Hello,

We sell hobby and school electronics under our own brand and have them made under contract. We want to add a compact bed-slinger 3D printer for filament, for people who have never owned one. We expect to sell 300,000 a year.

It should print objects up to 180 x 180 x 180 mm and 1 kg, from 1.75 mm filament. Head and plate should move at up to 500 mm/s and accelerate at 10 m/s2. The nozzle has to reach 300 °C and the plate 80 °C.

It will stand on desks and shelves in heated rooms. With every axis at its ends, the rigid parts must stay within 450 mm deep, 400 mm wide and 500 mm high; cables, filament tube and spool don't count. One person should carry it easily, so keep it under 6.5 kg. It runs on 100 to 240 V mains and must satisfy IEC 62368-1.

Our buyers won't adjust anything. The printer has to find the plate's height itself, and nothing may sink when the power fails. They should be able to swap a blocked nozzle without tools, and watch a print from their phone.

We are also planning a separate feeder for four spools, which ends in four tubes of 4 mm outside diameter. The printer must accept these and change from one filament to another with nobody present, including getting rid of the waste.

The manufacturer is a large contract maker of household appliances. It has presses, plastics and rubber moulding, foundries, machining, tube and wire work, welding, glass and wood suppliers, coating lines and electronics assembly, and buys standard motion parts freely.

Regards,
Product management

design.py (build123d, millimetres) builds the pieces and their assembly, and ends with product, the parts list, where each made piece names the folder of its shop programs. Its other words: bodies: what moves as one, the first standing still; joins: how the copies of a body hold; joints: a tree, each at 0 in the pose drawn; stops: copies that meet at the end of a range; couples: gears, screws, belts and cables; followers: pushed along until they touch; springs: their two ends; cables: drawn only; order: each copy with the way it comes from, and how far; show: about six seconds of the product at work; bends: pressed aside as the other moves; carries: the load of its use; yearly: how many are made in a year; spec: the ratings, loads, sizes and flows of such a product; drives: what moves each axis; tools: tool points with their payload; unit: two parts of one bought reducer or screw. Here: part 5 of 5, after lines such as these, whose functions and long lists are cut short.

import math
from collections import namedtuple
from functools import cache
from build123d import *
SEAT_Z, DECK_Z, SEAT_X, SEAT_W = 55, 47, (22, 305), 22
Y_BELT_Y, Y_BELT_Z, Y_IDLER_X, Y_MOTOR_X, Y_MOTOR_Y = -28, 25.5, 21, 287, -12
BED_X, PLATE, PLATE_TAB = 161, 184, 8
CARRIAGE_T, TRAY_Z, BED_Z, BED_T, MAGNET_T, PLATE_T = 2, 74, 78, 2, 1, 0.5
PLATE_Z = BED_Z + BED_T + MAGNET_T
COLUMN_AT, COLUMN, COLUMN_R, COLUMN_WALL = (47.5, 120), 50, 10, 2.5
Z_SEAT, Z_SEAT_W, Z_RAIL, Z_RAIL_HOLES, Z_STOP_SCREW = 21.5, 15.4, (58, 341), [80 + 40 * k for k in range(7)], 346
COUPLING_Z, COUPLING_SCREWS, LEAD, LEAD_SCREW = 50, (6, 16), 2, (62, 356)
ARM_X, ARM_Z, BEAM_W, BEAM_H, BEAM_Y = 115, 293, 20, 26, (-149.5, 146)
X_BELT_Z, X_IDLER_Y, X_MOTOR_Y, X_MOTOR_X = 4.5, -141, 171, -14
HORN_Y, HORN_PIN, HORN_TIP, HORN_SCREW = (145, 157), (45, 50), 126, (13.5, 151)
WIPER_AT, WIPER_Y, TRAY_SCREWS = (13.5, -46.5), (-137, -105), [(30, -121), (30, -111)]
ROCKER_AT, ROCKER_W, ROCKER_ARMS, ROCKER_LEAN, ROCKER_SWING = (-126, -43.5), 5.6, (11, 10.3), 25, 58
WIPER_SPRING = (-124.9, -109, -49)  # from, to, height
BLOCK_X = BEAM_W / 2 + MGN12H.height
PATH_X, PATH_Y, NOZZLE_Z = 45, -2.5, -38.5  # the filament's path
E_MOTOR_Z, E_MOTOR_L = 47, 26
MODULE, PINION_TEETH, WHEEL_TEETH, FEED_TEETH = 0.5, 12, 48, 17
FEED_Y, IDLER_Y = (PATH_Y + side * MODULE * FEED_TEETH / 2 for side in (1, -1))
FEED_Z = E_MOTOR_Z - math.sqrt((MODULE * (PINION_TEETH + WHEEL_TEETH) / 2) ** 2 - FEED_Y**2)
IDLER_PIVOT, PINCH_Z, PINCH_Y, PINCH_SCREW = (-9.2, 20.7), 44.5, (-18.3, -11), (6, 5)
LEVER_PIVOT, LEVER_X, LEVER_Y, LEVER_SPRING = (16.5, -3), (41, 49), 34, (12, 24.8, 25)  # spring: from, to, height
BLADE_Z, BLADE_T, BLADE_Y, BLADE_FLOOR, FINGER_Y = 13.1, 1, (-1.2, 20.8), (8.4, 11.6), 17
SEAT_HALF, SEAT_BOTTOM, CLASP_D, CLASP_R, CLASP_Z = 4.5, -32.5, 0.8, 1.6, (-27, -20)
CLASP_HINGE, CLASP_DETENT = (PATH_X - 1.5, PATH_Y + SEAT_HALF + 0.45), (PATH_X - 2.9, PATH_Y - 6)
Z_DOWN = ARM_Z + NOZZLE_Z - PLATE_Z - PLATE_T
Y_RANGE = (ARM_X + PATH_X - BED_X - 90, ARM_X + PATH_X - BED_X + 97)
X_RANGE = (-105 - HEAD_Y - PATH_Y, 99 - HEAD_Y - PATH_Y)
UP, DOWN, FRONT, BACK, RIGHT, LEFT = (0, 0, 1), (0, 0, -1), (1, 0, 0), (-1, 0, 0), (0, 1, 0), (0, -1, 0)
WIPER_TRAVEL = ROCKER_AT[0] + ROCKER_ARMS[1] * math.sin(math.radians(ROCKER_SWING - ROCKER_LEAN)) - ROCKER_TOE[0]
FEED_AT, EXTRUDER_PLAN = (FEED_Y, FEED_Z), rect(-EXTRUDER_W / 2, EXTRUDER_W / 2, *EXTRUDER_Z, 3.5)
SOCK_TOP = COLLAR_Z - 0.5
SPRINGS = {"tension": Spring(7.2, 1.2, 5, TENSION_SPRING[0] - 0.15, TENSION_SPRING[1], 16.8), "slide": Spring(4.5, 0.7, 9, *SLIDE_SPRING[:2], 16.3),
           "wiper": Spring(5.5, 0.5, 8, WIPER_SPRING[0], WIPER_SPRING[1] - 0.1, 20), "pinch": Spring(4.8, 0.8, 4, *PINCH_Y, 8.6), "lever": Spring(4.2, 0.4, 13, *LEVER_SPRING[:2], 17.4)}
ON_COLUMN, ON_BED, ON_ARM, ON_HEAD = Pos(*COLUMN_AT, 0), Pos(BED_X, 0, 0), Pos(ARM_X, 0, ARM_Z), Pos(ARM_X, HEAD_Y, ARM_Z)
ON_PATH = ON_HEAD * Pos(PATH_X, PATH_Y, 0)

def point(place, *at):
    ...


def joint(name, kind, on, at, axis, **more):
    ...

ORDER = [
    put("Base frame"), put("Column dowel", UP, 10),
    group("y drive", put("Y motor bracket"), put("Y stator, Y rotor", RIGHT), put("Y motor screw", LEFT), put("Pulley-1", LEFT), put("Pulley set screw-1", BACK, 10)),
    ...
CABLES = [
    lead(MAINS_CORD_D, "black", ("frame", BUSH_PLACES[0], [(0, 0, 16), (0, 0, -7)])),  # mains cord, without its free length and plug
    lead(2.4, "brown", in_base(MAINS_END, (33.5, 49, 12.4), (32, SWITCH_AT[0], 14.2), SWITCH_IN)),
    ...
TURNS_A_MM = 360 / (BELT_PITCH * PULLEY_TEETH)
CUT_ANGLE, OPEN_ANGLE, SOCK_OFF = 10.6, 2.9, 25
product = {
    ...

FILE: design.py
    "joints": [
        joint("bed", "slide", "frame", [BED_X, 0, SEAT_Z], FRONT, range=Y_RANGE),
        joint("y rotor", "hinge", "frame", [Y_MOTOR_X, Y_BELT_Y, Y_BELT_Z], RIGHT), joint("y idler", "hinge", "frame", [Y_IDLER_X, Y_BELT_Y, Y_BELT_Z], RIGHT),
        joint("arm", "slide", "frame", point(ON_COLUMN, Z_SEAT, 0, ARM_Z), UP, range=[-Z_DOWN, 180 - Z_DOWN]), joint("z rotor", "hinge", "frame", [*COLUMN_AT, COUPLING_Z], UP),
        joint("head", "slide", "arm", point(ON_HEAD, BEAM_W / 2, 0, 0), RIGHT, range=X_RANGE),
        joint("x rotor", "hinge", "arm", point(ON_ARM, 0, X_MOTOR_Y, X_BELT_Z), BACK), joint("x idler", "hinge", "arm", point(ON_ARM, 0, X_IDLER_Y, X_BELT_Z), BACK),
        joint("wiper", "slide", "arm", point(ON_ARM, WIPER_AT[0], WIPER_Y[0], WIPER_AT[1]), RIGHT, range=[0, WIPER_TRAVEL]),
        joint("rocker", "hinge", "arm", point(ON_ARM, WIPER_AT[0], *ROCKER_AT), FRONT, range=[0, ROCKER_SWING]),
        joint("extruder", "hinge", "head", point(ON_HEAD, PATH_X, *FEED_AT), FRONT), joint("extruder rotor", "hinge", "head", point(ON_HEAD, BLOCK_X, 0, E_MOTOR_Z), FRONT),
        joint("idler arm", "hinge", "head", point(ON_HEAD, PATH_X, *IDLER_PIVOT), FRONT, range=[0, OPEN_ANGLE]), joint("pinch roller", "hinge", "idler arm", point(ON_HEAD, PATH_X, IDLER_Y, FEED_Z), FRONT),
        joint("cutter", "hinge", "head", point(ON_HEAD, PATH_X, *LEVER_PIVOT), FRONT, range=[0, CUT_ANGLE]), joint("blade", "slide", "head", point(ON_HEAD, PATH_X, 5, BLADE_Z), RIGHT, range=[-3.1, 0]),
        joint("sock", "slide", "head", point(ON_PATH, 0, 0, SOCK_TOP), DOWN, range=[0, SOCK_OFF], comes_out=True, holds_by=["Sock-1", "Nozzle-1"]),
        joint("clasp", "hinge", "head", point(ON_HEAD, *CLASP_HINGE, sum(CLASP_Z) / 2), UP, range=[0, 180], after={"sock": SOCK_OFF}, holds_by=["Clasp-1", "Heater-1"])],
    "stops": [{"joint": "wiper", "at": 0, "between": ["Wiper slider-1", "Wiper bracket-1"]}, {"joint": "rocker", "at": ROCKER_SWING, "between": ["Wiper rocker-1", "Wiper bracket-1"]},
              {"joint": "idler arm", "at": 0, "between": ["Idler arm-1", "Extruder body-1"]}, {"joint": "cutter", "at": 0, "between": ["Cutter lever-1", "Head block-1"]}],
    "couples": [
        {"follows": "y rotor", "drive": "bed", "ratio": TURNS_A_MM, "between": ["Pulley-1", "Belt clamp-1"], "belt": "Y belt-1"},
        {"follows": "y idler", "drive": "y rotor", "between": ["Idler-1", "Pulley-1"], "belt": "Y belt-1"},
        {"follows": "x rotor", "drive": "head", "ratio": TURNS_A_MM, "between": ["Pulley-2", "Belt block-2"], "belt": "X belt-1"},
        {"follows": "x idler", "drive": "x rotor", "between": ["Idler-2", "Pulley-2"], "belt": "X belt-1"},
        {"follows": "z rotor", "drive": "arm", "ratio": -360 / LEAD, "between": ["Lead screw-1", "Lead nut-1"], "unit": True},
        {"follows": "extruder rotor", "drive": "extruder", "ratio": -WHEEL_TEETH / PINION_TEETH, "between": ["Extruder rotor-1", "Reduction wheel-1"]},
        {"follows": "pinch roller", "drive": "extruder", "ratio": -1, "between": ["Idler gear-1", "Feed shaft-1"]},
        {"follows": "wiper", "drive": "rocker", "ratio": WIPER_TRAVEL / ROCKER_SWING, "between": ["Wiper slider-1", "Wiper rocker-1"]},
        {"follows": "blade", "drive": "cutter", "ratio": -math.radians(BLADE_Z + BLADE_T / 2 - LEVER_PIVOT[1]), "between": ["Blade-1", "Cutter lever-1"]}],
    "followers": [{"joint": "rocker", "between": ["Wiper rocker-1", "Blower-1"], "toward": -1}, {"joint": "cutter", "between": ["Cutter lever-1", "Horn-1"], "toward": -1}],
    "bends": [["Clasp-1", "Heater-1"], ["Clasp-1", "Nozzle-1"]],
    "springs": [
        {"copy": "Wiper spring-1", "from": ["rocker", point(ON_ARM, WIPER_AT[0], SPRINGS["wiper"].start, WIPER_SPRING[2])], "to": ["arm", point(ON_ARM, WIPER_AT[0], SPRINGS["wiper"].end, WIPER_SPRING[2])]},
        {"copy": "Pinch spring-1", "from": ["head", point(ON_HEAD, PATH_X, PINCH_Y[0], PINCH_Z)], "to": ["idler arm", point(ON_HEAD, PATH_X, PINCH_Y[1], PINCH_Z)]},
        {"copy": "Lever spring-1", "from": ["head", point(ON_HEAD, PATH_X, LEVER_SPRING[0], LEVER_SPRING[2])], "to": ["cutter", point(ON_HEAD, PATH_X, LEVER_SPRING[1], LEVER_SPRING[2])]}],
    "drives": [
        {"joint": "bed", "by": ["Y stator-1", "Y rotor-1"], "rated": 40, "peak": 62, "speed": 500},
        {"joint": "arm", "by": ["Stator-1", "Rotor-1"], "rated": 180, "peak": 280, "speed": 30},
        {"joint": "head", "by": ["Stator-2", "Rotor-2"], "rated": 30, "peak": 47, "speed": 500},
        {"joint": "extruder", "by": ["Extruder stator-1", "Extruder rotor-1"], "rated": 0.25, "peak": 0.36, "speed": 500}],
    "tools": [{"on": "Build plate-1", "at": [BED_X, 0, PLATE_Z + PLATE_T], "payload_kg": 1}, {"on": "Nozzle-1", "at": point(ON_PATH, 0, 0, NOZZLE_Z), "payload_kg": 0}],
    "carries": [{"on": ["Build plate-1"], "newtons": 10}],
    "cables": CABLES,
    "order": ORDER,
    "show": [{"move": {"head": X_RANGE[0], "arm": -90, "extruder": 360}, "seconds": 1.4}, {"move": {"head": -50, "arm": 0.2 - Z_DOWN, "bed": -70}, "seconds": 1.2},
             {"move": {"head": 70, "extruder": 720}, "seconds": 0.7}, {"move": {"bed": 70, "extruder": 1080}, "seconds": 0.7}, {"move": {"head": -50, "extruder": 1440}, "seconds": 0.7},
             {"move": {"bed": -70, "extruder": 1800}, "seconds": 0.7}, {"move": {"head": X_RANGE[1], "arm": -60, "bed": 0}, "seconds": 1.2}, {"move": {"head": 0, "arm": 0}, "seconds": 0.9}],
    "spec": {"grams": 5500, "volts": 230, "watts": 150, "hot": {"Heater-1": 300, "Bed heater-1": 80},
             "loads": [{"on": "Horn-1", "newtons": 47, "way": RIGHT, "at": point(ON_ARM, HORN_PIN[0], HORN_TIP, HORN_PIN[1])}]},
}
